A collector wants a motorised giant spider that walks about the living room and stands in a display cabinet between outings. It is an eight-legged black model with six eyes, a snout, a jaw with tusks and a raised, open abdomen. It has to set off in any direction without first turning its body round, and stand safely wherever it stops, with no balancing.

The owner steers it with a two-channel 38 kHz infrared hand transmitter that he already has. It runs on dry indoor floors, both hard ones and short-pile carpet. He wants to alter and repair it with his construction kit, so it must accept that kit's pins and axles.

A one-person model workshop builds it. Nothing can be spent on tooling that serves only this model, and one person must be able to put it together at a bench with hand tools.

| Need | Target or limit |
|---|---|
| Quantity | 1 a year |
| Cabinet space | 550 long, 400 wide, 320 mm high |
| Mass with cells | 1.5 kg at most |
| Speed on a hard floor | at least 20 mm/s |
| Surfaces | hard floor and short-pile carpet |
| Reversing the course | within 2 s |
| Clearance under the body | at least 20 mm |
| Supply | 9 V from IEC LR6 (AA) cells |
| Changing cells | one screwdriver, no other part of the model removed |
| Control | from 3 m away; stops when the signal ends |
| Kit interface | 8 mm grid, 4.9 mm pin holes, 4.8 mm cross axles |
| Materials, bought parts and outside work | €1,000 at most |

# The design

**Eight legs from few motors**

1. **Loads.** At the 1.5 kg limit the spider weighs 14.7 N. In the worst stance two feet carry it, 7.4 N each. In carpet a set of feet can catch, and I allow twice the weight, 29 N, sideways on the drive.

2. **One central crank.** Two servos a leg would make sixteen. A side foot stands about 74 mm outside its hip pivot, so each lifting servo needs 7.4 × 0.074 = 0.55 N m. At some 50 g each, they take 800 g of the 1.5 kg and much of the budget. A crank for each side is cheap, but such a walker must turn its body before it can change course. I choose a vertical crankshaft in the middle, carrying two hubs. Each hub moves four legs and circles without turning. The diagonal "post" legs get an 8 mm throw. The front, rear and side "strut" legs have more leverage and get 4 mm, 135° away.

3. **Lift that also steers.** A flat crank only shuffles the feet. The shaft must also rise and sink once a turn. A ring on a bearing tilted 16° is held at one point, 21 mm from the axis, so the shaft moves 21 × tan 16° = 6 mm each way. The post legs' lower links are stiff on their hub and rise with it. The strut legs' links rock on a hanger 32 mm along their 80 mm, so those feet sink. The held point sits on a turntable, whose angle decides when each set is down, and so the course. A separate lifting motor would be a third drive, and would need timing to the crank.

4. **Steep shins.** A side leg's knee is 107 mm out and its shin is 112 mm long. Splayed at 45°, the toes would span about 380 mm across the body. That leaves 10 mm at each side of the cabinet, too little to lift the model in by hand. The strut shins therefore lean only about 17 to 27°, and the post shins stand within about 16° of upright.

**Turning and steering the crank**

5. **Walking drive.** I estimate 52 mm of travel a crank turn, so 20 mm/s needs 23 rpm. The gearmotor gives 0.145 N m at 146 rpm. Teeth of 8, 26 and 40 make 5 to 1: 29 rpm and, with a quarter lost, 0.145 × 5 × 0.75 = 0.54 N m. I estimate a need of 0.27 N m on hard floor and 0.54 on carpet, and design for 0.6. That is a little over what the motor gives continuously, so it is there only for short efforts, for which the current limit allows 0.8 N m. That puts 0.8 / 0.020 = 40 N on the crank wheel's teeth. The wheel slides 12 mm along its idler. With its own 5.8 mm face it needs 17.8 mm, so the idler is 19.8 mm long.

6. **Course drive.** A second such motor drives the 56-tooth turntable 7 to 1, about 125°/s loaded. A thrust of 45 N on the shaft twists the turntable with 45 × 0.006 = 0.27 N m. The drive is rated at 0.6 N m, which is also its design load, and limited to 0.75. The turntable is a full disc because its fork carries that thrust.

7. **Steel where the legs meet the crank.** At the bottom of its stroke the lower hub hangs 52 mm below the shaft's bearing: 29 N × 52 mm = 1.5 N m. Taken whole, that is 71 MPa in a 6 mm spigot and about 87 MPa across the 7 mm shaft's cross hole. Printed resin would break; normalised C45 bears about 250 MPa in alternating bending, against 174 MPa if the hole's notch doubles the stress. The studs that carry the legs on the hubs are steel too.

**A body that doesn't twist its gears**

8. **Ring, chassis, gear case.** An octagonal ring, 180 mm over its corners, carries the hips. A chassis stands on it with four 7.4 × 7.8 mm arms and holds the shaft's lower bearing. The gear case holds the upper bearing, the idler and the walking motor, so most of the walking gears' tooth force stays in one piece. The walking motor hangs behind the shaft and the turning motor stands ahead of it, so they balance each other.

9. **Head and abdomen** are fixed to the ring and the turntable turns inside it. No wire passes a joint, so none winds up.

**Cells and signal**

10. **Six AA cells** in one layer need 96 mm of width. Three columns of two need 48 mm and fit the back of the head. They come out upward behind the roof, under a cover with one captive screw. The limits of 0.89 and 0.5 A add up to 1.39 A, under the 1.6 A resettable fuse. Its rating falls with heat, so it must be checked for the warm box.

11. **The receiver** stands on the back of the battery box, with its dome to the rear. The supply plug is of another series than the motor plugs, so it fits neither motor socket. The two motor plugs are alike and must be told apart by their leads.

**Making one spider**

- A mould for a single beam could use up the budget. Beams, panels, hubs, large gears and fairings are printed in resin. It should hold 0.9 mm walls and the 0.08 mm grip of a cross hole, which a filament printer's bead would blur.
- Beams are cored from both faces to save mass. Holes in which an axle turns are reamed.
- Crankshaft, crank pin, studs and trunnion are turned in C45. The web is cut from plate and its seats are reamed. Shaft and pin are pressed into it, and only then are the shaft's two cross holes drilled, in one clamping. They lie along the strut throw, 180 − 135 = 45° from the line of the web, so a vee block and a stock 45° square on the web's side set them. Drilled before pressing, they would need a jig for this crank alone. The program's note on pressing the crank still calls for that jig, and must be changed.
- The receiver's lid is printed in clear resin, since black resin shuts out infrared. Its two-layer FR4 board, with the detector, a processor and two H-bridges, is made for this model. Only the bare board and its sockets are drawn yet; the circuit has to follow.
- Bought: kit pins, axles, connectors, small gears and eyes; motors, bearing, dowels, clips, contacts, switch and fuse. Several hundred stock pins cost less than making them.

**Putting it together from the feet up**

1. Build the post legs flat and glue their studs into the post hub.
2. Lower the pressed and drilled crank into the hub, and fit washer and clip.
3. Lay the hub plate on the crank's web. Put the knuckle studs into the strut hub from inside, then the eccentric. Lower the hub onto the shaft, pin on the orange crank, and add the strut legs.
4. Lower the ring on the hips, push in the hip axles and loop on the rubber bands.
5. Add the chassis with turntable and turning motor, the crank wheel with its wobble ring, then the gear case with the walking motor. The cross pin times the lift.
6. Clamp the gear case and head frames between the walls. Fit battery box and receiver. Wind the turning motor's lead once round the left wall's upper rail, clear of the gears.
7. Add face, snout, jaw, fairings, abdomen and roof; cells last.

For service the pinned pieces pull apart. The legs' studs are glued, so a worn one means a new hub or knuckle.

**Against the brief**

| Target | Verdict |
|---|---|
| Cabinet space | Met: about 430 × 310 × 283 mm standing; the stride adds some 25 mm of length and the bob 7 mm of height |
| 1.5 kg | To be weighed; estimates run from 1.2 to 1.33 kg |
| 20 mm/s | To be tested; estimate 25 mm/s |
| Hard floor and carpet | To be tested; carpet takes all of the walking motor's continuous torque, so a greater reduction must be worked out, for which 29 rpm against 23 leaves room |
| Any direction, and a safe stand wherever it stops | To be tested; the turntable has no stops, and each set has four feet round the body |
| Reversing in 2 s | Met: 180 / 125 = 1.4 s |
| 20 mm clearance | Met: 29 mm at mid-stroke, at least 23 mm with the crank lowest |
| 9 V from AA | Met: six in series, 6 × 1.5 V = 9 V |
| Changing cells | Met: one captive screw |
| 3 m control | To be tested; from ahead the signal arrives only by way of walls and ceiling; if that fails, a second detector must look ahead |
| Stop on lost signal | To be tested; the processor brakes both motors |
| Kit interface | Met as drawn: 8 mm grid, 4.9 mm pin holes, 4.8 mm axles; a printed test piece must prove the grip |
| Eight legs, six eyes | Met: 4 + 4 legs, 2 large and 4 small eyes |
| €1,000 | Not costed; two motors, stock pins and no moulds serve it, but a priced parts list is needed |
| One a year, with no tooling for this model alone | Open until the program's note drops the jig: there are no moulds, and the crank is to be drilled after pressing, with a vee block and a 45° square in place of its own jig, though a slip of the drill then costs the whole crank |
| One person, hand tools | Not shown; the crank's pressing force must be worked out, to see if a bench vice will do |

Two more weaknesses of having only two motors stay open: the feet scuff, by an estimated 30 mm a turn, and the body yaws about 3°. The collector has yet to be asked about both.

design.py (build123d, millimetres) builds the pieces and their assembly, and ends with product, the parts list, where each made piece names the folder of its shop programs. Part 1 of 4:

FILE: design.py
"""Aragog: a motorised walking spider, a one-off on the grid of a construction kit.
Beams, panels and gears are printed in resin, the crank is of steel, and pins, axles, connectors and wheels are the kit's own."""

import contextlib
import functools
import math
from collections import namedtuple

from build123d import *


# ---------------------------------------------------------------- the kit's standard sizes
PITCH = 8
BEAM_W, BEAM_T = 7.4, 7.8
GAP = 0.1  # each piece stays this far inside its module
HOLE = 4.9
RECESS, RECESS_DEPTH, LEAD_IN = 5.8, 0.7, 0.3  # the recess has a sloping floor, which leads a pin in
CATCH = 3.0  # from the middle of a side hole to the wall behind which a pin's beads spring out
POCKET_W, POCKET_RING, POCKET_DEPTH = 5.6, 3.4, 3.4
AXLE, AXLE_ARM, AXLE_TIP = 4.8, 1.8, 0.4
AXLE_GRIP, CROSS_FLARE = 0.08, 0.3
CROSS_GRIP = {"cross": AXLE_GRIP, "gear cross": AXLE_GRIP, "light cross": 0.05}  # thin rings bear less
PIN_SMOOTH, PIN_TIGHT, PIN_BORE = 4.8, 4.98, 3.0
COLLAR, COLLAR_W = 5.5, 1.5
# A bead on each prong: pressed in by BARB, the two make up the hole's circle. The prongs bend 2.5 %, and a pin goes in and out with about 40 N.
BARB, BEAD_LEAD, BEAD_LAND, BEAD_RAMP, BEAD_TIP = 0.3, 0.5, 0.1, 0.4, 4
SLIT_W, SLIT_DEPTH = 1.2, 6.4
STOP_W, STOP_PIN_HEAD = 0.7, 5
WALL, SKIN, SHELL, MARK_DEPTH, KNOB_H = 1.2, 1.0, 1.4, 0.4, 3
RUNNING_PLAY, GLUE_PLAY, CHAMFER = 0.2, 0.1, 0.4
BEND = math.degrees(math.atan2(4, 3))  # bent beams follow the 3-4-5 triangle
ANGLE_ARM = (7 * PITCH - 5 * PITCH / math.sqrt(2)) / (1 + math.sqrt(2))  # brings the abdomen's hoops back onto the grid

# Heights in the core count from the ring's top face, with the crank at mid-lift.
# The crank bears 1.5 N m of bending and 45 N along its axis when the feet catch in a carpet (70 MPa in a spigot), so it is of steel
JOURNAL, SPIGOT, SPIGOT_GRIP, SPIGOT_FILLET, SEAT_LEAD = 7, 6, 0.03, 0.2, 0.25  # the spigots are knurled
WEB_W, WEB_T, WEB_TOP, SHAFT_TOP, PIN_JOURNAL = 11, 6, -63, 82, 20
POST_THROW, STRUT_THROW, THROWS_APART = 8, 4, 135  # the strut legs have the greater leverage
GROOVE_D, GROOVE_W, CLIP_D, CLIP_T, CLIP_MOUTH, TAIL_END = 4, 0.75, 9, 0.7, 3.3, 2  # DIN 6799 4
WASHER_D, WASHER_T = 10, 0.5
CROSS_PIN, CROSS_PIN_L, BOSS = 2, 12, 12  # ISO 8752

# hubs
ECCENTRIC, FLANGE, FLANGE_T, STRUT_HUB_H, HUB_DISC_T, HUB_TEETH = 21, 25, 1.2, 19, 4.6, 40
STRUT_HUB_FACE, STRUT_HUB_ARM, KNUCKLE_L, KNUCKLE_SHANK, KNUCKLE_JOURNAL_L = 20, 10, 17.5, 4, 8
POST_HUB_FACE, STUD_SHANK, STUD_L, STUD_JOURNAL, STUD_JOURNAL_L, STUD_HEAD, STUD_HEAD_T = 16, 4.5, 10, 5, 24.4, 6.5, 1.2
POST_HIP_REACH, STRUT_HIP_REACH = (1, 0.75), (0.25, 1)  # modules out and down from a hip's socket to its eye
RAKE, LINK_START = 20, (21, 1.6)  # slope of the post legs' lower links, and their first hole as seen from the hub's middle
RAKED_PINS, RAKED_SLEEVE_H, RAKED_FILLET = (2, 4), 10, 2  # the holes by which such a link is pinned to its connector, and the sleeve round the stud

# gears, module 1
ADDENDUM, FULL_ADDENDUM, DEDENDUM, BACKLASH, PRESSURE = 0.85, 1, 1.15, 0.16, 20
PINION_ROOT, WHEEL_FACE, WHEEL_WEB, WHEEL_RIM = 3.1, 5.8, 2, 1.6
CRANK_SPOKE, CRANK_RIM = 3, 3  # the crank wheel carries the whole walking torque on a narrow face
PINION_TEETH, WALK_IDLER_TEETH, CRANK_TEETH, TURN_IDLER_TEETH, TABLE_TEETH = 8, 26, 40, 16, 56
WALK_IDLER_AT, TURN_IDLER_AT = (CRANK_TEETH + WALK_IDLER_TEETH) / 2, -(TABLE_TEETH + TURN_IDLER_TEETH) / 2  # along y, on opposite sides of the crankshaft
WALK_MOTOR_AT, TURN_MOTOR_AT = WALK_IDLER_AT + (WALK_IDLER_TEETH + PINION_TEETH) / 2, TURN_IDLER_AT - (TURN_IDLER_TEETH + PINION_TEETH) / 2
CRANK_WHEEL_AT, WHEEL_PIN_AT, IDLER_FACE, IDLER_DOWEL = 58, 38, 20, (5, 32)  # ISO 2338

# The lift: a wobble ring on the crankshaft is held at one point of its rim by the turntable, so the shaft rises and sinks 6 once a turn.
# Where the turntable stands sets when in the turn each set of feet is down, and so the course
WOBBLE_AT, WOBBLE_TILT, WOBBLE_D, WOBBLE_ARM, WOBBLE_DOWEL = 22, 16, 26, 17, (4, 16)  # ISO 2338
BEARING_BORE, BEARING_D, BEARING_W = 12, 21, 5  # 6801
TRUNNION_AT, FORK_INSIDE, FORK_OUTSIDE, FORK_W, FORK_STEM = 21, 4.2, 7.5, 11, 9
TABLE_BORE, TABLE_RETAINER, TABLE_WALL, TABLE_SCREW_CIRCLE = 24, 30, 2, 16

# eyes
EYE_TYRE, EYE_TYRE_W, EYE_HUB, EYE_HUB_W, EYE_DISC, EYE_DOME, EYE_SKIRT = 30.4, 11, 18, 9.5, 16, 2.4, 2
SMALL_EYE, SMALL_TYRE, SMALL_TYRE_W = 11, 15.9, 6  # the tyres touch instead of squeezing each other
TYRE_STRETCH, TREAD_DEPTH = 0.03, 1.4  # a tyre's bore is 3 % under its hub
TYRE_LIP_AT, TYRE_LIP_BORE = 3.7, 15.2  # the lip keeps the pale disc in its hub

# electrics
MOTOR_D, MOTOR_L, MOTOR_LEAD_AT, MOTOR_CORE = 38, 48, 20, 1.3
BOX_W, BOX_L, BOX_H, BOX_WALL, END_WALL = 11 * PITCH, 59, 4 * PITCH, 1.2, 1.6
CELL_L, CELL_D, CELL_PITCH, BAY_W, DIVIDER_L, DIVIDER_H = 50.3, 14.5, 16, 47.4, 39, 24  # IEC LR6
WING_SLOT, WING_RIB = (1.7, 5.7), 1  # from the box's face: the gap between the two walls that a pin passes, and the inner wall
CONTACT_W, CONTACT_T, CONTACT_PITCH, SPRING_H, PIP_H, STUD, TAG_AT = 9, 0.4, 15.2, 4.1, 1.2, 2.5, 5.5
SPRING_FOOT, SPRING_TIP, SPRING_WIRE = 6, 3.6, 0.5
COVER_T, COVER_TONGUE, COVER_SCREW_AT, COVER_EAR = 1.6, (5, 1.4), (31, 46), 9
M3, M3_L, INSERT_D, INSERT_L, KEEPER_D, KEEPER_T = 3, 6, 4, 4, 6, 0.8
SWITCH_AT, SWITCH_BODY, SWITCH_POLE, SWITCH_BARB = (-31, 48), (7, 11, 7), 4, 0.5
FUSE_D, FUSE_T, FUSE_PITCH, FUSE_LEAD = 9, 3, 5.1, 0.8
SCREW, SCREW_L, PILOT, SCREW_HEAD = 2.2, 9.5, 1.8, 4.6
CASE_W, CASE_FROM, CASE_TO, LID_H, DOME_D = 32, 3, 56, 9, 14
BOARD_W, BOARD_FROM, BOARD_TO, BOARD_T = 28.6, 6, 54, 1.6
BOARD_SCREWS = [(0, 10.5), (0, 49.5)]
# The supply's socket is of the JST EH series and the motors' are of the PH series, so the supply's plug fits no other.
Socket = namedtuple("Socket", "side y face wide high long pitch")
SOCKETS = [Socket(-1, 20, 14.8, 7.5, 4.2, 8.2, 2.5), *(Socket(1, y, 14.3, 5.9, 4.8, 7.6, 2) for y in (20, 30))]  # supply, walking motor, turning motor
SENSOR_AT, SELECTOR_AT, SELECTOR_WINDOW = (0, 39), (-9, 49), 6

X, Y, Z = Vector(1, 0, 0), Vector(0, 1, 0), Vector(0, 0, 1)
LOW = (Align.CENTER, Align.CENTER, Align.MIN)


def heading(degrees, first=X, second=Y):
    return first * math.cos(math.radians(degrees)) + second * math.sin(math.radians(degrees))


# ---------------------------------------------------------------- the kit's holes
# pin: recessed at both ends; side: recessed at its mouth only; cross: grips an axle; gear cross: the same, with flared mouths; socket: the same, blind
Bore = namedtuple("Bore", "kind plane")


def hole(kind, x, y, z=0, mouth=Z, across=None):
    across = across or (X if abs(mouth.Z) > 0.9 else Z)
    return Bore(kind, Plane((x * PITCH, y * PITCH, z * PITCH), x_dir=across, z_dir=mouth))


def cross_section(grow):
    with BuildSketch() as section:
        Rectangle(2 * AXLE, AXLE_ARM + grow)
        Rectangle(AXLE_ARM + grow, 2 * AXLE)
        Circle((AXLE + grow) / 2, mode=Mode.INTERSECT)
    return section.sketch


@functools.cache
def hole_shape(kind):
    floor = BEAM_T / 2 - RECESS_DEPTH
    mouth = [(HOLE / 2, floor - LEAD_IN), (RECESS / 2, floor), (RECESS / 2, PITCH / 2), (0, PITCH / 2)]
    far_end = {"pin": [(r, -z) for r, z in mouth[::-1]], "side": [(0, -CATCH - GAP), (HOLE / 2, -CATCH - GAP)]}
    with BuildPart() as tool:
        if kind in far_end:
            with BuildSketch(Plane.XZ):
                Polygon(*far_end[kind], *mouth, align=None)
            revolve(axis=Axis.Z)
        elif kind == "socket":
            extrude(cross_section(-AXLE_GRIP).moved(Pos(0, 0, -PITCH / 2)), amount=PITCH)
        else:
            extrude(cross_section(-CROSS_GRIP[kind]), amount=PITCH / 2, both=True)
        for side in (-1, 1) if kind == "gear cross" else ():
            throat, mouth = cross_section(-2 * GAP), cross_section(2 * CROSS_FLARE)
            loft([throat.moved(Pos(0, 0, side * (PITCH / 2 - 2 * CROSS_FLARE))).face(), mouth.moved(Pos(0, 0, side * PITCH / 2)).face()], ruled=True)
    return tool.part.solid()


def bores(holes):
    return [hole_shape(h.kind).moved(h.plane.location) for h in holes]


def running_bore(shaft, low, high, play=RUNNING_PLAY):
    """A bore for a steel shaft, with a lead-in at each end."""
    radius = (shaft + play) / 2
    with BuildPart() as tool:
        with BuildSketch(Plane.XZ):
            Polygon((0, low), (radius + CHAMFER, low), (radius, low + CHAMFER), (radius, high - CHAMFER), (radius + CHAMFER, high), (0, high), align=None)
        revolve(axis=Axis.Z)
    return tool.part


@functools.cache
def web_pocket():
    """The hourglass that cores a beam between two holes."""
    with BuildPart() as tool:
        with BuildSketch():
            Rectangle(PITCH, POCKET_W)
            with GridLocations(PITCH, 0, 2, 1):
                Circle(POCKET_RING, mode=Mode.SUBTRACT)
        extrude(amount=POCKET_DEPTH, both=True)
    return tool.part.solid()


def pockets(points):
    """Pockets on both faces between neighbouring holes; none just after a square corner."""
    found, last = [], None
    for a, b in zip(points, points[1:]):
        step = Vector(b) - Vector(a)
        if abs(step.length - 1) < 0.01 and not (last and abs(step.dot(last)) < 0.01):
            middle = (Vector(a) + Vector(b)) * PITCH / 2
            found += [web_pocket().moved(Plane(middle + Z * side * BEAM_T / 2, x_dir=step, z_dir=Z).location) for side in (1, -1)]
        last = step
    return found


# ---------------------------------------------------------------- beams and frames
def run(start, degrees, steps):
    return [(start[0] + k * math.cos(math.radians(degrees)), start[1] + k * math.sin(math.radians(degrees))) for k in steps]


def straight(count):
    return run((0, 0), 0, range(count))


def bent(first, second, degrees):
    return straight(first) + run((first - 1, 0), degrees, range(1, second))


RING_FLAT, RING_CORNER = 10, 4  # modules from the centre to a flat, and along it to its corner
RING_MIDDLE = (RING_FLAT + RING_CORNER) / 2
L_3X5, BENT_6X4, BENT_5X3 = bent(5, 3, 90), bent(6, 4, -BEND), bent(5, 3, -BEND)
RING_BEAM = [*run((RING_FLAT, RING_CORNER), 90, range(-7, 1)), *run((RING_MIDDLE, RING_MIDDLE), 135, range(-3, 4)), (RING_CORNER, RING_FLAT)]
DOUBLE_BENT, CORNER_BEAM = (straight(3) + run((4, 2), 90, range(count)) for count in (3, 5))


def beam_holes(points, crosses=()):
    """Pin holes at the points; the ends named (0, -1) take axles."""
    holes = [hole("pin", *p) for p in points]
    for end in crosses:
        holes[end] = hole("cross", *points[end], across=Vector(points[end]) - Vector(points[1 if end == 0 else -2]))
    return holes


def beam(points, crosses=(), slot=None):
    steps = [(Vector(b) - Vector(a)).normalized() for a, b in zip(points, points[1:])]
    corners = [points[0], *(p for p, a, b in zip(points[1:], steps, steps[1:]) if a.dot(b) < 0.999), points[-1]]
    cuts = bores(beam_holes(points, crosses)) + pockets(points)
    with BuildPart() as part:
        with BuildSketch():
            for a, b in zip(corners, corners[1:]):
                SlotCenterPoint((Vector(a) + Vector(b)) * PITCH / 2, Vector(b) * PITCH, BEAM_W)
            if slot:
                SlotCenterPoint(Vector(slot) * PITCH, Vector(slot) * PITCH + heading(45) * 4, HOLE, mode=Mode.SUBTRACT)
        extrude(amount=BEAM_T / 2, both=True)
        add(cuts, mode=Mode.SUBTRACT)
    return part.part


def make_beam_2():
    return beam(straight(2))


def make_beam_3():
    return beam(straight(3))


def make_beam_4():
    return beam(straight(4))


def make_beam_5():
    return beam(straight(5))


def make_beam_7():
    return beam(straight(7))


def make_beam_9():
    return beam(straight(9))


def make_beam_11():
    return beam(straight(11))


def make_beam_13():
    return beam(straight(13))


def make_beam_14():
    return beam(straight(14))


def make_beam_15():
    return beam(straight(15))


def make_l_beam_3x5():
    return beam(L_3X5)


def make_bent_beam_6x4():
    return beam(BENT_6X4, (0, -1))


def make_bent_beam_5x3():
    return beam(BENT_5X3, (0, -1))


def make_ring_beam():
    return beam(RING_BEAM)


def make_double_bent_beam():
    return beam(DOUBLE_BENT, (-1,), (3, 1))


def make_corner_beam():
    return beam(CORNER_BEAM, slot=(3, 1))


# The ring's lower beams carry the hips: x along the rim, y inward. A radial bore takes the axle about which a leg rolls.
STRUT_LUG = 1.25  # modules from a flat of the ring to the middle of its lug
POST_HIP_BEAM_HOLES = [*(hole("pin", x, 0) for x in range(-4, 5) if x), *(hole("pin", x, 1) for x in (-1, 1)), *(hole("pin", 0, y, mouth=Y) for y in (0, 1))]
STRUT_HIP_BEAM_HOLES = [*(hole("pin", x, 0) for x in range(-4, 5) if x), *(hole("pin", 0, y, -1, mouth=Y) for y in (STRUT_LUG - 0.5, STRUT_LUG + 0.5))]
HIP_BEAM_WEBS = [run((x, 0), 0, range(4)) for x in (-4, 1)]


def make_post_hip_beam():
    """The chassis stands on its broad inward lug"""
    cuts = bores(POST_HIP_BEAM_HOLES) + [pocket for row in HIP_BEAM_WEBS for pocket in pockets(row)]
    with BuildPart() as part:
        with BuildSketch():
            SlotCenterToCenter(8 * PITCH, BEAM_W)
            with Locations((0, PITCH / 2)):
                RectangleRounded(2 * PITCH + BEAM_W, PITCH + BEAM_W, BEAM_W / 2)
        extrude(amount=BEAM_T / 2, both=True)
        add(cuts, mode=Mode.SUBTRACT)
    return part.part


def make_strut_hip_beam():
    cuts = bores(STRUT_HIP_BEAM_HOLES) + [pocket for row in HIP_BEAM_WEBS for pocket in pockets(row)]
    with BuildPart() as part:
        with BuildSketch():
            SlotCenterToCenter(8 * PITCH, BEAM_W)
        extrude(amount=BEAM_T / 2, both=True)
        with BuildSketch(Plane.XZ.offset(-STRUT_LUG * PITCH)):
            with Locations((0, -PITCH)):
                Circle(BEAM_W / 2)
                Rectangle(BEAM_W, PITCH + BEAM_T / 2, align=(Align.CENTER, Align.MIN))
        extrude(amount=PITCH - GAP, both=True)
        with BuildSketch(Plane.YZ):  # the lug slopes away behind the beam
            end = (STRUT_LUG + 1) * PITCH
            Polygon((BEAM_W / 2, BEAM_T / 2), (end, -PITCH / 2), (end, PITCH), align=None)
        extrude(amount=BEAM_W, both=True, mode=Mode.SUBTRACT)
        add(cuts, mode=Mode.SUBTRACT)
    return part.part


def make_crank_web():
    """A knob at its far end stands above the tail's bar."""
    holes, end = beam_holes(straight(3), (0, -1)), X * 2 * PITCH
    cuts = bores(holes) + pockets(straight(3))
    with BuildPart() as part:
        with BuildSketch():
            SlotCenterPoint(end / 2, end, BEAM_W)
            SlotCenterPoint(end + Y * KNOB_H / 2, end, BEAM_W)
        extrude(amount=BEAM_T / 2, both=True)
        add(cuts, mode=Mode.SUBTRACT)
    return part.part


FRAME_FACE = [(x, y) for x in (-3, -1, 1, 3) for y in (-2, 2)] + [(-3, 0), (3, 0)]
FRAME_HOLES = ([hole("pin", *p) for p in FRAME_FACE] + [hole("side", x, 2 * s, mouth=Y * s) for x in (-2, 0, 2) for s in (-1, 1)]
               + [hole("side", 3 * s, y, mouth=X * s) for y in (-1, 1) for s in (-1, 1)])

OPEN_FRAME_HOLES = [h for h in FRAME_HOLES if h.plane.origin.Y > -1.5 * PITCH]


def frame(holes):
    cuts = bores(holes)
    with BuildPart() as part:
        with BuildSketch():
            RectangleRounded(6 * PITCH + BEAM_T, 4 * PITCH + BEAM_T, BEAM_W / 2)
            Rectangle(6 * PITCH - 2 * CATCH, 4 * PITCH - 2 * CATCH, mode=Mode.SUBTRACT)
            with Locations(*[Vector(p) * PITCH for p in FRAME_FACE]):
                Circle(BEAM_W / 2)
        extrude(amount=BEAM_T / 2, both=True)
        if holes is OPEN_FRAME_HOLES:
            with BuildSketch():
                with Locations((0, -2.5 * PITCH)):
                    Rectangle(8 * PITCH, 2 * PITCH)
            extrude(amount=PITCH, both=True, mode=Mode.SUBTRACT)
        add(cuts, mode=Mode.SUBTRACT)
    return part.part


def make_frame():
    return frame(FRAME_HOLES)


def make_open_frame():
    """Its lower side is left out for the gear case."""
    return frame(OPEN_FRAME_HOLES)


# ---------------------------------------------------------------- pins and axles (all lie along x), and bushes (along z)
PIN_END = PITCH - GAP


def pin_end(shank, tip, way):
    """Outline from the shank over its tapered end to the bore."""
    return [(tip - way * (BEAD_LEAD + 2 * BEAD_LAND), shank / 2), (tip, BEAD_TIP / 2 - GAP), (tip, PIN_BORE / 2)]


def beads(tip, way):
    """Half a ring on each prong, highest at its middle and flush beside the slit, with a ramp each way."""
    crest = BEAD_LEAD + BEAD_LAND
    outline = [(0, PIN_BORE / 2), (0, BEAD_TIP / 2), (BEAD_LEAD, HOLE / 2), (crest, HOLE / 2), (crest + BEAD_RAMP, HOLE / 2 - BEAD_RAMP), (crest + BEAD_RAMP, PIN_BORE / 2)]
    with BuildPart() as pair:
        with BuildSketch(Plane.XZ.offset(-BARB)):
            Polygon(*[(tip - way * back, -radius) for back, radius in outline], align=None)
        revolve(axis=Axis((0, BARB, 0), X), revolution_arc=180)
        mirror(about=Plane.XZ)
    return pair.part


def collar(shank):
    return [(-COLLAR_W / 2, shank / 2), (-COLLAR_W / 2, COLLAR / 2), (COLLAR_W / 2, COLLAR / 2), (COLLAR_W / 2, shank / 2)]


def pin(modules, shank):
    """The collar lies at the origin, one module toward -x and the rest toward +x."""
    tip = (modules - 1) * PITCH - GAP
    catches = [beads(-PIN_END, -1), beads(tip, 1)]
    with BuildPart() as part:
        with BuildSketch():
            Polygon(*pin_end(shank, -PIN_END, -1)[::-1], *collar(shank), *pin_end(shank, tip, 1), align=None)
        revolve(axis=Axis.X)
        add(catches)
        with Locations((-PIN_END, 0), (tip, 0)):
            Box(2 * SLIT_DEPTH, SLIT_W, PITCH, mode=Mode.SUBTRACT)
    return part.part


def make_pin():
    return pin(2, PIN_TIGHT)


def make_long_pin():
    return pin(3, PIN_TIGHT)


def make_smooth_pin():
    return pin(2, PIN_SMOOTH)


def make_smooth_long_pin():
    return pin(3, PIN_SMOOTH)


def axle_bar(start, end):
    """The tips are chamfered all round, so that their arms find a cross hole."""
    section = cross_section(0)
    with BuildPart() as bar:
        extrude(Plane.YZ.offset(start) * section, amount=end - start)
        chamfer(bar.faces().filter_by(Axis.X).edges(), AXLE_TIP)
    return bar.part


def axle(length, stop=False):
    """Centred on the origin; the stop is at the +x end."""
    end = length / 2 - GAP
    bar = axle_bar(-end, end)
    with BuildPart() as part:
        add(bar)
        if stop:
            with BuildSketch(Plane.YZ.offset(end)):
                Circle(COLLAR / 2)
            extrude(amount=-STOP_W)
    return part.part


def make_axle_2():
    return axle(2 * PITCH)


def make_axle_3():
    return axle(3 * PITCH)


def make_axle_4():
    return axle(4 * PITCH)


def make_axle_9():
    return axle(9 * PITCH)


def make_stop_axle_3():
    return axle(3 * PITCH, True)


def blind_pin(modules, shank):
    """Half a collar that ends at the origin, and a hollow pin toward -x."""
    tip = GAP - modules * PITCH
    catches = beads(tip, -1)
    with BuildPart() as part:
        with BuildSketch():
            Polygon(*pin_end(shank, tip, -1)[::-1], *collar(shank)[:2], (0, COLLAR / 2), (0, 0), (-WALL, 0), (-WALL, PIN_BORE / 2), align=None)
        revolve(axis=Axis.X)
        add(catches)
        with Locations((tip, 0)):
            Box(2 * SLIT_DEPTH, SLIT_W, PITCH, mode=Mode.SUBTRACT)
    return part.part


def make_axle_pin():
    shaft, bar = blind_pin(1, PIN_TIGHT), axle_bar(-1.5 * AXLE_TIP, PIN_END)
    with BuildPart() as part:
        add([shaft, bar])
    return part.part


def make_stud_pin():
    shaft = blind_pin(1, PIN_TIGHT)
    with BuildPart() as part:
        add(shaft)
        with BuildSketch(Plane.YZ):
            Circle(AXLE / 2)
        extrude(amount=WALL)
    return part.part


def make_stop_pin():
    shaft = blind_pin(2, PIN_TIGHT)
    with BuildPart() as part:
        add(shaft)
        with BuildSketch():
            waist, rim = COLLAR / 2, BEAM_W / 2
            Polygon((0, 0), (0, rim), (1, rim), (1.5, waist), (STOP_PIN_HEAD - 1.5, waist), (STOP_PIN_HEAD - 1, rim), (STOP_PIN_HEAD, rim),
                    (STOP_PIN_HEAD, PIN_BORE / 2 + GAP), (1, PIN_BORE / 2), (1, 0), align=None)
        revolve(axis=Axis.X)
    return part.part


def bush(kind, width):
    cuts = bores([hole(kind, 0, 0)])
    with BuildPart() as part:
        with BuildSketch():
            Circle(BEAM_W / 2)
        extrude(amount=width / 2, both=True)
        add(cuts, mode=Mode.SUBTRACT)
    return part.part


def make_bush():
    return bush("cross", BEAM_T)


def make_half_bush():
    return bush("light cross", PITCH / 2 - 2 * GAP)


def make_sleeve():
    return bush("pin", BEAM_T)


# ---------------------------------------------------------------- the steel pieces, all along z but the cross pin; a shaft has its shoulder at the origin
SPIGOT_L, SHAFT_L = WEB_T - 2 * GAP, SHAFT_TOP - WEB_TOP
STRUT_HUB_AT = WEB_TOP + FLANGE_T + STRUT_HUB_H / 2
ORANGE_CRANK_AT = STRUT_HUB_AT + STRUT_HUB_H / 2 + FLANGE_T + BEAM_T / 2
POST_HUB_AT = WEB_TOP - WEB_T - PITCH / 2
SHAFT_HOLES = [height - WEB_TOP for height in (ORANGE_CRANK_AT, WHEEL_PIN_AT)]
PIN_GROOVE, TRUNNION_GROOVE = PIN_JOURNAL + WASHER_T, FORK_OUTSIDE + GAP
PIN_L, TRUNNION_END = (groove + GROOVE_W + TAIL_END for groove in (PIN_GROOVE, TRUNNION_GROOVE))
TRUNNION_BORE = WOBBLE_DOWEL[0] + GAP
WEB_SEATS = [(0, 1), (POST_THROW, -1)]  # each seat's place along the web, and the side from which its spigot is pressed in


def spigot_outline():
    radius = (SPIGOT + SPIGOT_GRIP) / 2
    return [(0, -SPIGOT_L), (radius - CHAMFER, -SPIGOT_L), (radius, CHAMFER - SPIGOT_L), (radius, 0), (JOURNAL / 2, 0)]


def shaft_end(end, way=1):
    return [(JOURNAL / 2, way * (end - CHAMFER)), (JOURNAL / 2 - CHAMFER, way * end), (0, way * end)]


def shaft_blank(outline, grooves=()):
    with BuildPart() as part:
        with BuildSketch(Plane.XZ) as section:
            Polygon(*outline, align=None)
            for root in [v for v in section.vertices() if abs(v.X - (SPIGOT + SPIGOT_GRIP) / 2) < 0.01 and abs(v.Y) < 0.01]:
                fillet(root, SPIGOT_FILLET)
            for groove in grooves:
                with Locations((GROOVE_D / 2, groove)):
                    Rectangle(JOURNAL, GROOVE_W, align=Align.MIN, mode=Mode.SUBTRACT)
        revolve(axis=Axis.Z)
    return part.part


def make_crankshaft():
    """Its two cross holes lie along the strut legs' throw, and take the pins of the orange crank and of the crank wheel."""
    blank = shaft_blank(spigot_outline() + shaft_end(SHAFT_L))
    with BuildPart() as part:
        add(blank)
        with Locations(*[Plane.YZ.shift_origin((0, 0, height)) for height in SHAFT_HOLES]):
            Hole(CROSS_PIN / 2)
    return part.part


def make_crank_pin():
    return shaft_blank(spigot_outline() + shaft_end(PIN_L), [PIN_GROOVE])


def make_trunnion():
    """It rocks in the turntable's fork, and the wobble ring's dowel slides through it along x."""
    blank = shaft_blank(shaft_end(TRUNNION_END, -1)[::-1] + shaft_end(TRUNNION_END), [TRUNNION_GROOVE, -TRUNNION_GROOVE - GROOVE_W])
    with BuildPart() as part:
        add(blank)
        with Locations(Plane.YZ):
            Hole(TRUNNION_BORE / 2)
    return part.part


def make_web():
    with BuildPart() as part:
        with BuildSketch():
            SlotCenterPoint((POST_THROW / 2, 0), (POST_THROW, 0), WEB_W)
        extrude(amount=WEB_T / 2, both=True)
        for x, side in WEB_SEATS:
            with Locations(Plane((x, 0, side * WEB_T / 2), z_dir=Z * side)):
                CounterSinkHole(SPIGOT / 2, SPIGOT / 2 + SEAT_LEAD, counter_sink_angle=90)
    return part.part


def headed_stud(shank_d, journal_d, journal_l):
    shank, journal, head, back = shank_d / 2, journal_d / 2, STUD_HEAD / 2, -journal_l - STUD_HEAD_T
    with BuildPart() as part:
        with BuildSketch(Plane.XZ):
            Polygon((0, back), (head, back), (head, -journal_l), (journal, -journal_l), (journal, 0),
                    (shank, 0), (shank, STUD_L - CHAMFER), (shank - CHAMFER, STUD_L), (0, STUD_L), align=None)
        revolve(axis=Axis.Z)
    return part.part


def make_hub_stud():
    """Glued into the post hub up to its shoulder at the origin; a post leg's link rolls on it"""
    return headed_stud(STUD_SHANK, STUD_JOURNAL, STUD_JOURNAL_L)


def make_knuckle_stud():
    """It turns greased in the strut hub, its head inside, and a knuckle is glued on with epoxy up to its shoulder at the origin"""
    return headed_stud(KNUCKLE_SHANK, AXLE, KNUCKLE_JOURNAL_L)


def make_cross_pin():
    """Slotted, and 2.3 across when free; it lies along x."""
    with BuildPart() as part:
        with BuildSketch(Plane.YZ):
            Circle((CROSS_PIN + SPIGOT_GRIP) / 2)
            Circle(CROSS_PIN / 2 - 0.4, mode=Mode.SUBTRACT)
        extrude(amount=CROSS_PIN_L / 2, both=True)
    return part.part


def dowel(across, length):
    with BuildPart() as part:
        Cylinder(across / 2, length, align=LOW)
        chamfer(part.edges().filter_by(GeomType.CIRCLE), CHAMFER)
    return part.part


def make_wobble_dowel():
    return dowel(*WOBBLE_DOWEL)


def make_idler_dowel():
    return dowel(*IDLER_DOWEL)


def ring_piece(outside, bore, thickness):
    with BuildPart() as part:
        with BuildSketch():
            Circle(outside / 2)
            Circle(bore / 2, mode=Mode.SUBTRACT)
        extrude(amount=thickness)
    return part.part


RACE_T = 1.45


def make_inner_race():
    return ring_piece(BEARING_BORE + 2 * RACE_T, BEARING_BORE, BEARING_W)


def make_outer_race():
    """With the balls and their shields."""
    return ring_piece(BEARING_D, BEARING_BORE + 2 * RACE_T + 2 * GAP, BEARING_W)


def make_thrust_washer():
    return ring_piece(WASHER_D, JOURNAL + RUNNING_PLAY, WASHER_T)


def make_e_clip():
    """Its mouth opens toward -x."""
    with BuildPart() as part:
        with BuildSketch():
            Circle(CLIP_D / 2)
            Circle(GROOVE_D / 2, mode=Mode.SUBTRACT)
            Rectangle(CLIP_D, CLIP_MOUTH, align=(Align.MAX, Align.CENTER), mode=Mode.SUBTRACT)
        extrude(amount=CLIP_T)
    return part.part


# ---------------------------------------------------------------- connectors
NECK = 5.8


PERPENDICULAR_HOLES = [hole("cross", 0, 0, mouth=Y), hole("pin", 1, 0), hole("pin", 2, 0)]


def make_perpendicular_connector():
    cuts = bores(PERPENDICULAR_HOLES) + pockets(run((1, 0), 0, range(2)))
    with BuildPart() as part:
        with BuildSketch():
            SlotCenterPoint((1.5 * PITCH, 0), (2 * PITCH, 0), BEAM_W)
        extrude(amount=BEAM_T / 2, both=True)
        with Locations((PITCH / 2, 0)):
            Box(NECK, NECK - 1.4, NECK)
        Cylinder(BEAM_W / 2, BEAM_T, rotation=(90, 0, 0))
        add(cuts, mode=Mode.SUBTRACT)
    return part.part


POST_HIP_HOLES, STRUT_HIP_HOLES = ([hole("pin", 0, 0), hole("cross", -out, drop, mouth=X)] for out, drop in (POST_HIP_REACH, STRUT_HIP_REACH))


def hip(holes):
    """An eye for the thigh, and a socket for the axle about which the whole leg rolls."""
    cuts, socket = bores(holes), holes[1].plane.origin
    with BuildPart() as part:
        Cylinder(BEAM_W / 2, BEAM_T)
        with BuildSketch():
            SlotCenterPoint(socket / 2, socket, NECK)
        extrude(amount=NECK / 2, both=True)
        with Locations(socket):
            Cylinder(BEAM_T / 2, BEAM_T, rotation=(0, 90, 0))
        add(cuts, mode=Mode.SUBTRACT)
    return part.part


def make_post_hip():
    return hip(POST_HIP_HOLES)


def make_strut_hip():
    return hip(STRUT_HIP_HOLES)


RAKED_EYES = run([size / PITCH for size in LINK_START], RAKE, RAKED_PINS)
RAKED_HOLES = [hole("pin", *p) for p in RAKED_EYES]


def make_raked_connector():
    """Its origin is the post hub's middle. The sleeve reaches past the first eye, so the steel stud carries a post leg's bending moment"""
    start, end = POST_HUB_FACE + GAP, POST_HUB_FACE + STUD_JOURNAL_L - 3 * GAP
    first, last = (Vector(p) * PITCH for p in RAKED_EYES)
    cuts, half = [*bores(RAKED_HOLES), running_bore(STUD_JOURNAL, start, end).moved(Plane.YZ.location)], RAKED_SLEEVE_H / 2
    with BuildPart() as part:
        with BuildSketch() as outline:
            SlotCenterPoint((first + last) / 2, last, BEAM_W)
            Polygon((start, -half), (end, -half), (end, first.Y), first + heading(90 + RAKE) * BEAM_W / 2, (start, half), align=None)
            fillet(outline.vertices().sort_by_distance((end, half))[0], RAKED_FILLET)
        extrude(amount=BEAM_T / 2, both=True)
        add(cuts, mode=Mode.SUBTRACT)
    return part.part


KNUCKLE_HOLES = [hole("pin", KNUCKLE_L / PITCH, 0)]


def make_knuckle():
    """It rolls with its stud in the strut hub, and a strut leg's links swing on its eye. The stud's hole vents into the window."""
    face, window_end = -BEAM_T / 2, KNUCKLE_L - BEAM_T / 2
    window = face + STUD_L + CHAMFER
    cuts = [*bores(KNUCKLE_HOLES), running_bore(KNUCKLE_SHANK, face, window + SKIN, GLUE_PLAY).moved(Plane.YZ.location)]
    with BuildPart() as part:
        with BuildSketch():
            with Locations((KNUCKLE_L, 0)):
                Circle(BEAM_W / 2)
                Rectangle(KNUCKLE_L - face, BEAM_W, align=(Align.MAX, Align.CENTER))
            with Locations(((window + window_end) / 2, 0)):
                RectangleRounded(window_end - window, BEAM_W - 2 * SHELL, SKIN, mode=Mode.SUBTRACT)
        extrude(amount=BEAM_T / 2, both=True)
        add(cuts, mode=Mode.SUBTRACT)
    return part.part


END_EYE_HOLES = [hole("pin", 0, 0), hole("socket", 1, 0, mouth=X)]


def make_end_eye():
    cuts = bores(END_EYE_HOLES)
    with BuildPart() as part:
        with BuildSketch():
            Circle(BEAM_W / 2)
        extrude(amount=BEAM_T / 2, both=True)
        with BuildSketch(Plane.YZ.offset(1.5)):
            Circle(BEAM_W / 2 - GAP)
        extrude(amount=1.5 * PITCH - GAP - 1.5)
        add(cuts, mode=Mode.SUBTRACT)
    return part.part


EYE_PIN_HOLES = [hole("pin", 0.5, 0)]


def make_eye_pin():
    shaft, cuts = blind_pin(1, PIN_TIGHT), bores(EYE_PIN_HOLES)
    with BuildPart() as part:
        with BuildSketch():
            with Locations((PITCH / 2, 0)):
                Circle(BEAM_W / 2)
        extrude(amount=BEAM_T / 2, both=True)
        with BuildSketch(Plane.YZ):
            Circle(COLLAR / 2)
        extrude(amount=PITCH / 2 - 1)
        add(shaft)
        add(cuts, mode=Mode.SUBTRACT)
    return part.part


def elbow_holes(degrees, arm):
    return [hole("pin", 0, 0), *(hole("socket", *(heading(way) * (arm / PITCH - 0.5)), mouth=heading(way)) for way in (180, degrees))]


def elbow(degrees, arm):
    """An eye with a socket toward -x and another toward the angle."""
    cuts = bores(elbow_holes(degrees, arm))
    with BuildPart() as part:
        Cylinder(BEAM_W / 2 + GAP, BEAM_T)
        for way in (180, degrees):
            with BuildSketch(Plane(heading(way) * 1.8, x_dir=Z, z_dir=heading(way))):
                Circle(BEAM_W / 2 - GAP)
            extrude(amount=arm - GAP - 1.8)
        add(cuts, mode=Mode.SUBTRACT)
    return part.part


def make_angle_connector():
    return elbow(45, ANGLE_ARM)


def make_through_connector():
    return elbow(0, 1.5 * PITCH)


COUPLER_HOLES = [hole("socket", s / 2, 0, mouth=X * s) for s in (-1, 1)]


def make_coupler():
    cuts = bores(COUPLER_HOLES)
    with BuildPart() as part:
        Cylinder(BEAM_W / 2 - GAP, 2 * PIN_END, rotation=(0, 90, 0))
        add(cuts, mode=Mode.SUBTRACT)
    return part.part


SPLIT_HOLES = [hole("cross", 1, 0), *(hole("cross", 0, 0.75 * s, z, mouth=Y * s) for s in (-1, 1) for z in (0, 1))]
TOE_W, TOE_RADIUS, TOE_GROOVE_W, TOE_GROOVE_DEPTH, TOE_GROOVE_PITCH = 13.6, 2, 1.2, 0.8, 3


def make_split_connector():
    """Two cheeks clasp a beam; the block beside them is a foot's toe, or the top of a tall frame."""
    cuts = bores(SPLIT_HOLES)
    inside, outside = PITCH / 2 + GAP, PITCH - GAP
    with BuildPart() as part:
        with BuildSketch(Plane.XZ):
            SlotCenterPoint((0, PITCH / 2), (0, PITCH), BEAM_W)
            Rectangle(PITCH - 3, BEAM_W, align=(Align.MIN, Align.CENTER))
        extrude(amount=outside, both=True)
        with BuildSketch():
            with Locations((inside - PITCH, 0)):
                Rectangle(2 * PITCH, 2 * inside)
        extrude(amount=2 * PITCH, both=True, mode=Mode.SUBTRACT)
        with BuildSketch() as toe:
            with Locations((PITCH, 0)):
                Rectangle(BEAM_W, TOE_W)
            fillet(toe.vertices().group_by(Axis.X)[-1], TOE_RADIUS)
            with Locations((PITCH, 0)):
                with GridLocations(0, 8.6, 1, 2):
                    SlotOverall(3.4, 1.6, mode=Mode.SUBTRACT)
        extrude(amount=BEAM_W / 2, both=True)
        with Locations(*[(PITCH + 1.5, side * TOE_W / 2, z * TOE_GROOVE_PITCH / 2) for side in (-1, 1) for z in (-1, 1)]):
            Box(PITCH, 2 * TOE_GROOVE_DEPTH, TOE_GROOVE_W, mode=Mode.SUBTRACT)
        add(cuts, mode=Mode.SUBTRACT)
    return part.part


# ---------------------------------------------------------------- gears and hubs
def gear_outline(teeth, root=None, addendum=ADDENDUM):
    """Involute teeth, the first on +x."""
    pitch = teeth / 2
    base, tip, root = pitch * math.cos(math.radians(PRESSURE)), pitch + addendum, root or pitch - DEDENDUM
    involute = lambda r: math.tan(math.acos(base / r)) - math.acos(base / r)
    half = lambda r: math.degrees((math.pi / 2 - BACKLASH) / teeth + involute(pitch) - involute(max(r, base)))
    flank = lambda tooth, side: [heading(360 * tooth / teeth + side * half(r)) * r for r in (root, pitch - 0.2, tip)]
    with BuildSketch() as outline:
        with BuildLine():
            for k in range(teeth):
                ThreePointArc(*flank(k, -1))
                Line(flank(k, -1)[2], flank(k, 1)[2])
                ThreePointArc(*flank(k, 1)[::-1])
                Line(flank(k, 1)[0], flank(k + 1, -1)[0])
        make_face()
    return outline.sketch


def spoked(teeth, hub, spokes, middle=(0, 0), web=WHEEL_WEB, rim=WHEEL_RIM):
    """A toothed rim and a hub, joined by spokes; the first lies on +x."""
    outline, inside = gear_outline(teeth), teeth / 2 - DEDENDUM - rim
    with BuildSketch() as face:
        add(outline)
        Circle(inside, mode=Mode.SUBTRACT)
        with PolarLocations(0, spokes):
            Rectangle(inside + GAP, web, align=(Align.MIN, Align.CENTER))
        with Locations(middle):
            Circle(hub / 2)
    return face.sketch


GEAR_HOLES = [hole("cross", 0, 0)]
DRIVE_HOLES = [hole("gear cross", 0, 0)]


def make_gear_8():
    outline, cuts = gear_outline(PINION_TEETH, PINION_ROOT, FULL_ADDENDUM), bores(DRIVE_HOLES)
    with BuildPart() as part:
        extrude(outline, amount=BEAM_T / 2, both=True)
        add(cuts, mode=Mode.SUBTRACT)
    return part.part


def make_gear_16():
    outline, cuts = gear_outline(TURN_IDLER_TEETH), bores(DRIVE_HOLES)
    with BuildPart() as part:
        extrude(outline, amount=WHEEL_FACE / 2, both=True)
        Cylinder(BEAM_W / 2, BEAM_T)
        add(cuts, mode=Mode.SUBTRACT)
    return part.part


def make_long_idler():
    """The crank wheel slides along its teeth as the crankshaft rises and sinks"""
    half = IDLER_FACE / 2 - GAP
    face, bore = spoked(WALK_IDLER_TEETH, IDLER_DOWEL[0] + 2 * WHEEL_RIM, 4), running_bore(IDLER_DOWEL[0], -half, half)
    with BuildPart() as part:
        extrude(face, amount=half, both=True)
        add(bore, mode=Mode.SUBTRACT)
    return part.part


WOBBLE_SEAT = Plane((0, 0, WOBBLE_AT), x_dir=heading(-WOBBLE_TILT, X, Z), z_dir=heading(90 - WOBBLE_TILT, X, Z))


def make_crank_wheel():
    """The 40-tooth wheel, a sleeve that is pinned to the crankshaft, and the wobble bearing's seat, which leans toward the throw"""
    face, top = spoked(CRANK_TEETH, BOSS, 6, web=CRANK_SPOKE, rim=CRANK_RIM), CRANK_WHEEL_AT + WHEEL_FACE / 2
    bore, shoulder = running_bore(JOURNAL, 0, top, GAP), WOBBLE_SEAT.offset(BEARING_W / 2)
    with BuildPart() as part:
        extrude(face.moved(Pos(0, 0, top)), amount=-WHEEL_FACE)
        with BuildSketch(Plane.XY.offset(top)):
            Circle(BOSS / 2)
        extrude(amount=WOBBLE_AT - top)
        split(bisect_by=shoulder, keep=Keep.TOP)
        with BuildSketch(shoulder):
            Circle(BEARING_BORE / 2 + RACE_T)
        extrude(amount=WALL)
        with BuildSketch(shoulder):
            Circle((BEARING_BORE - GLUE_PLAY) / 2)
        extrude(amount=-BEARING_W)
        add(bore, mode=Mode.SUBTRACT)
        with Locations(Plane.YZ.shift_origin((0, 0, WHEEL_PIN_AT))):
            Hole(CROSS_PIN / 2)
    return part.part


DOWEL_FROM = BEARING_D / 2 + GAP


def make_wobble_ring():
    """The bearing is glued in against a lip, and the dowel in the arm, up to the bearing"""
    low, high = -BEARING_W / 2 - SHELL, BEARING_W / 2 + SHELL
    with BuildPart() as part:
        Cylinder(WOBBLE_D / 2, high - low)
        with BuildSketch(Plane.YZ):
            Circle(high - GAP)
        extrude(amount=WOBBLE_ARM)
        with Locations((0, 0, high)):
            CounterBoreHole(BEARING_D / 2 - WALL, (BEARING_D + GLUE_PLAY) / 2, high + BEARING_W / 2)
        with Locations(Plane.YZ):
            Cylinder((WOBBLE_DOWEL[0] + GLUE_PLAY) / 2, WOBBLE_ARM, align=LOW, mode=Mode.SUBTRACT)
    return part.part


STRUT_HUB_HOLES = [hole("pin", *(heading(90 * k) * (STRUT_HUB_FACE / PITCH - 0.5)), mouth=heading(90 * k)) for k in range(4)]


def make_strut_hub():
    """Two toothed discs, and between them four bearings for the knuckles' studs."""
    half, sleeve, seat = STRUT_HUB_H / 2 - GAP, ECCENTRIC + 2 * WHEEL_WEB, STRUT_HUB_FACE + 2 * GAP - KNUCKLE_JOURNAL_L
    journal = running_bore(AXLE, seat, STRUT_HUB_FACE - GAP, HOLE - AXLE)
    face, cuts = spoked(HUB_TEETH, sleeve, 8), [*(journal.moved(Plane((0, 0, 0), z_dir=h.plane.z_dir).location) for h in STRUT_HUB_HOLES), running_bore(ECCENTRIC + GAP, -half, half)]
    with BuildPart() as part:
        for side in (-1, 1):
            extrude(face.moved(Pos(0, 0, side * half)), amount=-side * HUB_DISC_T)
        Cylinder(sleeve / 2, 2 * half)
        with BuildSketch():
            with PolarLocations(0, 2, angular_range=180):
                Rectangle(2 * (STRUT_HUB_FACE - GAP), STRUT_HUB_ARM)
        extrude(amount=half - HUB_DISC_T, both=True)
        with PolarLocations(0, 2, angular_range=180):  # the studs' heads lie sunk in the bore, clear of the eccentric
            Cylinder(STUD_HEAD / 2 + RUNNING_PLAY, 2 * seat, rotation=(0, 90, 0), mode=Mode.SUBTRACT)
        add(cuts, mode=Mode.SUBTRACT)
    return part.part


def make_eccentric():
    """The strut hub turns on it; its origin is on the crankshaft, and a peg under the orange crank's eye drives it"""
    half = STRUT_HUB_H / 2
    bore = running_bore(JOURNAL, -half, half + FLANGE_T, GAP)
    with BuildPart() as part:
        with Locations((STRUT_THROW, 0)):
            Cylinder(ECCENTRIC / 2, STRUT_HUB_H)
        with Locations((STRUT_THROW, 0, half)):
            Cylinder(FLANGE / 2, FLANGE_T, align=LOW)
        with Locations((0, -PITCH, half + FLANGE_T)):
            Cylinder(AXLE / 2, BEAM_T - RECESS_DEPTH, align=LOW)
        with Locations((2 * STRUT_THROW + 1, 0, -half)):
            Cylinder(STRUT_THROW - CHAMFER, STRUT_HUB_H - WALL, align=LOW, mode=Mode.SUBTRACT)
        add(bore, mode=Mode.SUBTRACT)
    return part.part


def make_hub_plate():
    """It lies on the crank's web and carries the strut hub"""
    return ring_piece(FLANGE + 2 * STRUT_THROW, JOURNAL + GAP, FLANGE_T)


def make_orange_crank():
    cuts = [*bores([hole("pin", 1, 0)]), running_bore(JOURNAL, -BEAM_T / 2, BEAM_T / 2, GAP)]
    with BuildPart() as part:
        with BuildSketch():
            Circle(BOSS / 2)
            SlotCenterPoint((PITCH / 2, 0), (PITCH, 0), BEAM_T)
        extrude(amount=BEAM_T / 2, both=True)
        add(cuts, mode=Mode.SUBTRACT)
        with Locations(Plane.XZ):
            Hole(CROSS_PIN / 2)
    return part.part


HUB_STACK = Vector(1.25, -2.5)  # the first hole of the L beams under the post hub
HUB_STACK_PINS, HANGING_PINS = ([HUB_STACK + Vector(L_3X5[k]).rotate(Axis.Z, 90) for k in holes] for holes in ((1, 6), (3, 4)))
POST_HUB_HOLES = [hole("pin", p.X, p.Y) for p in HUB_STACK_PINS]


def make_post_hub():
    """A cross with a stud in each arm, and a boss that lengthens its bearing on the crank pin."""
    low = BEAM_T / 2 + 2 * GAP - PIN_JOURNAL
    cuts = [*bores(POST_HUB_HOLES), running_bore(JOURNAL, low, BEAM_T / 2)]
    with BuildPart() as part:
        with BuildSketch():
            Circle(BOSS - 2)
            with PolarLocations(0, 2, angular_range=180):
                Rectangle(2 * POST_HUB_FACE, BEAM_T)
            for h in POST_HUB_HOLES:
                SlotCenterPoint(h.plane.origin / 2, h.plane.origin, BEAM_T)
        extrude(amount=BEAM_T / 2, both=True)
        with BuildSketch():
            Circle(WEB_W / 2)
        extrude(amount=low)
        with Locations(*[Plane(heading(90 * k) * POST_HUB_FACE, z_dir=heading(90 * k)) for k in range(4)]):
            Hole((STUD_SHANK + GLUE_PLAY) / 2, STUD_L + 0.5)
        add(cuts, mode=Mode.SUBTRACT)
    return part.part


# ---------------------------------------------------------------- chassis, turntable and gear case, built in place in the core
RING_YAW = -17  # the head looks along -y; the front leg stands this far from it
POST_HIP = RING_MIDDLE * math.sqrt(2)  # modules from the centre to a slanting side of the ring
DECK, WALL_FOOT, LOWER_BEARING = -1.5, 0, -27  # levels of the chassis' arms and of its lugs; the lower end of its boss
CHASSIS_FEET = [Vector(POST_HIP - 1, t).rotate(Axis.Z, RING_YAW + 45 + 90 * k) for k in range(4) for t in (-1, 1)]
WALL_LUGS = [(x, y) for x in (-4, 4) for y in (-2, 2)]
TURN_MOTOR_PINS, WALK_MOTOR_PINS = ([(x, y / PITCH) for x in (-2, 2)] for y in (TURN_MOTOR_AT, WALK_MOTOR_AT))
CHASSIS_HOLES = ([hole("pin", p.X, p.Y, DECK) for p in CHASSIS_FEET] + [hole("pin", x, y, WALL_FOOT, mouth=X) for x, y in WALL_LUGS]
                 + [hole("pin", *p, 0.5) for p in TURN_MOTOR_PINS] + [hole("pin", 0, y / PITCH, z) for y in (TURN_IDLER_AT, TURN_MOTOR_AT) for z in (DECK, 0.5)])
TABLE_SCREWS = [heading(90 + 120 * k) * TABLE_SCREW_CIRCLE / 2 for k in range(3)]
RING_ARM_W, ARM_FILLET = BEAM_W, 1.5  # four arms carry the upper body and the crank's bending onto the ring; all arms are rounded into the hub
ARM_W, SHELF_POST = 4, 12  # the post that carries the turning motor's shelf stands this far before its axle

def make_chassis():
    """Four arms onto the ring, the turntable's journal with the crankshaft's lower bearing in it, lugs for the walls, and a shelf for the turning motor."""
    cuts, level, post = [*bores(CHASSIS_HOLES), running_bore(JOURNAL, LOWER_BEARING, -TABLE_WALL)], DECK * PITCH, TURN_MOTOR_AT - SHELF_POST
    with BuildPart() as part:
        with BuildSketch(Plane.XY.offset(level)) as deck:
            Circle(TABLE_RETAINER / 2)
            for a, b in zip(CHASSIS_FEET[::2], CHASSIS_FEET[1::2]):
                SlotCenterPoint((a + b) * PITCH / 2, b * PITCH, BEAM_W)
                SlotCenterPoint((a + b) * PITCH / 4, (a + b) * PITCH / 2, RING_ARM_W)
            for x, y in WALL_LUGS:
                SlotCenterPoint(((x - math.copysign(0.5, x)) * PITCH / 2, y * PITCH / 2), ((x - math.copysign(0.5, x)) * PITCH, y * PITCH), ARM_W)
            SlotCenterPoint((0, post / 2), (0, post), BEAM_W)
            fillet([v for v in deck.vertices() if math.hypot(v.X, v.Y) < TABLE_RETAINER / 2 + ARM_FILLET], ARM_FILLET)
        extrude(amount=BEAM_T / 2, both=True)
        with BuildSketch(Plane.XY.offset(level)):
            Circle(TABLE_BORE / 2)
        extrude(amount=-TABLE_WALL - level)
        with BuildSketch(Plane.XY.offset(level)):
            Circle(BOSS / 2)
        extrude(amount=LOWER_BEARING - level)
        for x, y in WALL_LUGS:
            with BuildSketch(Plane.YZ.offset(x * PITCH)):
                SlotCenterPoint((y * PITCH, (WALL_FOOT * PITCH + level) / 2), (y * PITCH, level), BEAM_W)
            extrude(amount=BEAM_T / 2, both=True)
        with BuildSketch(Plane.XY.offset(level)):
            with Locations((0, post)):
                Circle(BEAM_W / 2)
        extrude(amount=PITCH / 2 - level)
        with BuildSketch(Plane.XY.offset(PITCH / 2)):
            SlotCenterPoint((0, (post + TURN_IDLER_AT) / 2), (0, post), BEAM_W)
            SlotCenterPoint((0, TURN_MOTOR_AT), Vector(TURN_MOTOR_PINS[1]) * PITCH, BEAM_W)
        extrude(amount=BEAM_T / 2, both=True)
        with Locations(*[place - Z * TABLE_WALL for place in TABLE_SCREWS]):
            Hole(PILOT / 2, SCREW_L)
        add(cuts, mode=Mode.SUBTRACT)
    return part.part


def make_turntable_rotor():
    """A full toothed disc that turns without end. The fork for the trunnion stands on it toward +x, and carries the crankshaft's thrust."""
    low, high = GAP - PITCH, -TABLE_WALL - 2 * GAP
    face, bore = gear_outline(TABLE_TEETH), running_bore(TABLE_BORE + GAP, low, high)
    eye = running_bore(JOURNAL, -FORK_OUTSIDE, FORK_OUTSIDE).moved(Plane.XZ.shift_origin((TRUNNION_AT, 0, WOBBLE_AT)).location)
    with BuildPart() as part:
        extrude(face.moved(Pos(0, 0, low)), amount=high - low)
        with BuildSketch(Plane.XZ):
            with Locations((TRUNNION_AT, WOBBLE_AT)):
                Circle(FORK_W / 2)
                Rectangle(FORK_STEM, WOBBLE_AT - low, align=(Align.CENTER, Align.MAX))
        extrude(amount=FORK_OUTSIDE, both=True)
        with BuildSketch(Plane.YZ.offset(TRUNNION_AT)):
            with Locations((0, WOBBLE_AT)):
                RectangleRounded(2 * FORK_INSIDE, 2 * WOBBLE_AT, WHEEL_WEB)
        extrude(amount=FORK_W, both=True, mode=Mode.SUBTRACT)
        add([bore, eye], mode=Mode.SUBTRACT)
    return part.part


def make_turntable_retainer():
    with BuildPart() as part:
        with BuildSketch():
            Circle(TABLE_RETAINER / 2)
            Circle(JOURNAL / 2 + CHAMFER, mode=Mode.SUBTRACT)
            with Locations(*TABLE_SCREWS):
                Circle(SCREW / 2 + GAP, mode=Mode.SUBTRACT)
        extrude(amount=-TABLE_WALL)
    return part.part


CASE_FLOOR, CASE_LUG_LEVEL, CASE_POSTS, CASE_POST, CASE_BAR = 5.5, 4, (17.5, 40), 6, 4
CASE_LUGS = [(x, y) for x in (-3, 3) for y in (4, 8)]
CASE_ROOF = CRANK_WHEEL_AT + IDLER_FACE / 2
IDLER_DOWEL_AT = CASE_ROOF + CASE_BAR - IDLER_DOWEL[1] + 2
GEAR_CASE_HOLES = ([hole("pin", x, y, CASE_LUG_LEVEL, mouth=X) for x, y in CASE_LUGS]
                   + [hole("pin", *p, CASE_FLOOR) for p in (*WALK_MOTOR_PINS, (0, WALK_MOTOR_AT / PITCH))])


def make_gear_case():
    """The walking motor hangs under its floor. Its roof holds the idler's dowel and is the crankshaft's upper bearing, so the tooth forces stay in one piece."""
    floor, (x, y), idler = CASE_FLOOR * PITCH, CASE_POSTS, Vector(0, WALK_IDLER_AT)
    cuts = [*bores(GEAR_CASE_HOLES), running_bore(JOURNAL, CASE_ROOF + GAP, CASE_ROOF + BEAM_T),
            running_bore(IDLER_DOWEL[0], IDLER_DOWEL_AT, CASE_ROOF + CASE_BAR, GLUE_PLAY).moved(Pos(idler))]
    with BuildPart() as part:
        with BuildSketch(Plane.XY.offset(floor)):
            SlotCenterPoint((0, WALK_MOTOR_AT), (CASE_LUGS[-1][0] * PITCH, WALK_MOTOR_AT), BEAM_W)
            SlotCenterPoint((0, (WALK_IDLER_AT + WALK_MOTOR_AT) / 2), idler, CASE_BAR)
            with Locations(idler):
                Circle(IDLER_DOWEL[0] / 2 + WHEEL_WEB)
            for (side, front), (_, back) in zip(CASE_LUGS[::2], CASE_LUGS[1::2]):
                SlotCenterPoint((side * PITCH, (front + back) * PITCH / 2), (side * PITCH, back * PITCH), CASE_BAR)
                SlotCenterPoint((math.copysign(x + CASE_BAR / 2, side), y), (math.copysign(x, side), y), CASE_POST)
        extrude(amount=BEAM_T / 2, both=True)
        for side, along in CASE_LUGS:
            with BuildSketch(Plane.YZ.offset(side * PITCH)):
                SlotCenterPoint((along * PITCH, (floor + CASE_LUG_LEVEL * PITCH) / 2), (along * PITCH, floor), BEAM_W)
            extrude(amount=BEAM_T / 2, both=True)
        with BuildSketch(Plane.XY.offset(floor)):
            with Locations((-x, y), (x, y)):
                Circle(CASE_POST / 2)
        extrude(amount=CASE_ROOF + CASE_BAR - floor)
        with BuildSketch(Plane.XY.offset(CASE_ROOF + GAP)):
            for post in (Vector(-x, y), Vector(x, y)):
                for end in (idler, Vector()):
                    SlotCenterPoint((post + end) / 2, end, CASE_BAR)
            with Locations(idler):
                Circle(IDLER_DOWEL[0] / 2 + WHEEL_WEB)
        extrude(amount=CASE_BAR - GAP)
        with Locations((0, 0, CASE_ROOF + GAP)):
            Cylinder(BOSS / 2, BEAM_T - GAP, align=LOW)
        add(cuts, mode=Mode.SUBTRACT)
    return part.part


# ---------------------------------------------------------------- panels
PANEL_L, PANEL_STEP, PANEL_SWOOSH = 11, 0.6, 0.3
FIELD_RIM, FIELD_FLOOR = (76, 20), (64, 14)  # the sunken field has sloping sides, and runs out gently at its ends


def flat_panel_holes(width):
    edge = width // 2
    return ([hole("pin", 4 * a, edge * b) for a in (-1, 1) for b in (-1, 1)] + [hole("side", x, edge * s, mouth=Y * s) for x in range(-3, 4) for s in (-1, 1)]
            + [hole("side", 5 * s, (edge - 0.5) * b, mouth=X * s) for s in (-1, 1) for b in (-1, 1)])


def flat_panel(width):
    cuts = bores(flat_panel_holes(width))
    edge, top = width // 2 * PITCH, BEAM_T / 2
    long, wide = PANEL_L * PITCH - 2 * GAP, width * PITCH - 2 * GAP
    with BuildPart() as part:
        with BuildSketch():
            RectangleRounded(long, wide, 2)
        extrude(amount=top, both=True)
        back = Plane.XY.offset(top - SKIN)
        with BuildSketch(back):
            RectangleRounded(long - 2 * WALL - 0.3, wide - 2 * WALL - 0.3, 0.8)
        extrude(amount=-BEAM_T, mode=Mode.SUBTRACT)
        with BuildSketch(back):  # rails for the side holes
            with GridLocations(0, 2 * edge, 1, 2):
                Rectangle(8 * PITCH, 2 * CATCH)
        extrude(amount=SKIN - BEAM_T)
        with BuildSketch(back):  # bosses for the face holes
            with GridLocations(8 * PITCH, 2 * edge, 2, 2):
                Circle(BEAM_W / 2)
        extrude(amount=SKIN - BEAM_T)
        with BuildSketch(back):  # blocks for the end holes
            with GridLocations(10 * PITCH, 2 * edge - PITCH, 2, 2):
                Rectangle(2 * CATCH, PITCH + 0.4 if width == 3 else BEAM_W)
        extrude(amount=SKIN - BEAM_T)
        if width == 5:  # the sunken field with its swoosh
            for below, mode in ((SKIN, Mode.ADD), (0, Mode.SUBTRACT)):
                for size, depth in ((FIELD_RIM, 0), (FIELD_FLOOR, PANEL_STEP)):
                    with BuildSketch(Plane.XY.offset(top - below - depth)):
                        Rectangle(*size)
                loft(ruled=True, mode=mode)
            with BuildSketch(Plane.XY.offset(top - PANEL_STEP)):
                end, side = (size / 2 for size in FIELD_FLOOR)
                with BuildLine():
                    Spline((-end, side - 1), (0, 0), (end, 1 - side), tangents=(X, X))
                    Polyline((end, 1 - side), (end + 4, 1 - side), (end + 4, side + 2), (-end - 4, side + 2), (-end - 4, side - 1), (-end, side - 1))
                make_face()
            extrude(amount=PANEL_SWOOSH)
        add(cuts, mode=Mode.SUBTRACT)
    return part.part


def make_flat_panel_5x11():
    return flat_panel(5)


def make_flat_panel_3x11():
    return flat_panel(3)


CURVE_START, CURVE_EDGE = -2, 1.5 * PITCH - GAP


def curved_panel_holes(length):
    last = length // 2
    return [hole("pin", x, -1) if (last - x) % 2 == 0 else hole("side", x, -1, mouth=-Y) for x in range(-last, last + 1)]


def curved_section(inset, start):
    top, low, edge = BEAM_T / 2 - inset, -BEAM_T / 2, CURVE_EDGE - inset
    with BuildSketch(Plane.YZ) as section:
        with BuildLine():
            Polyline((edge, low), (start, low), (start, top), (CURVE_START, top))
            Bezier((CURVE_START, top), (edge - 7, top), (edge - 1.5, top - 2), (edge, low))
        make_face()
    return section.sketch
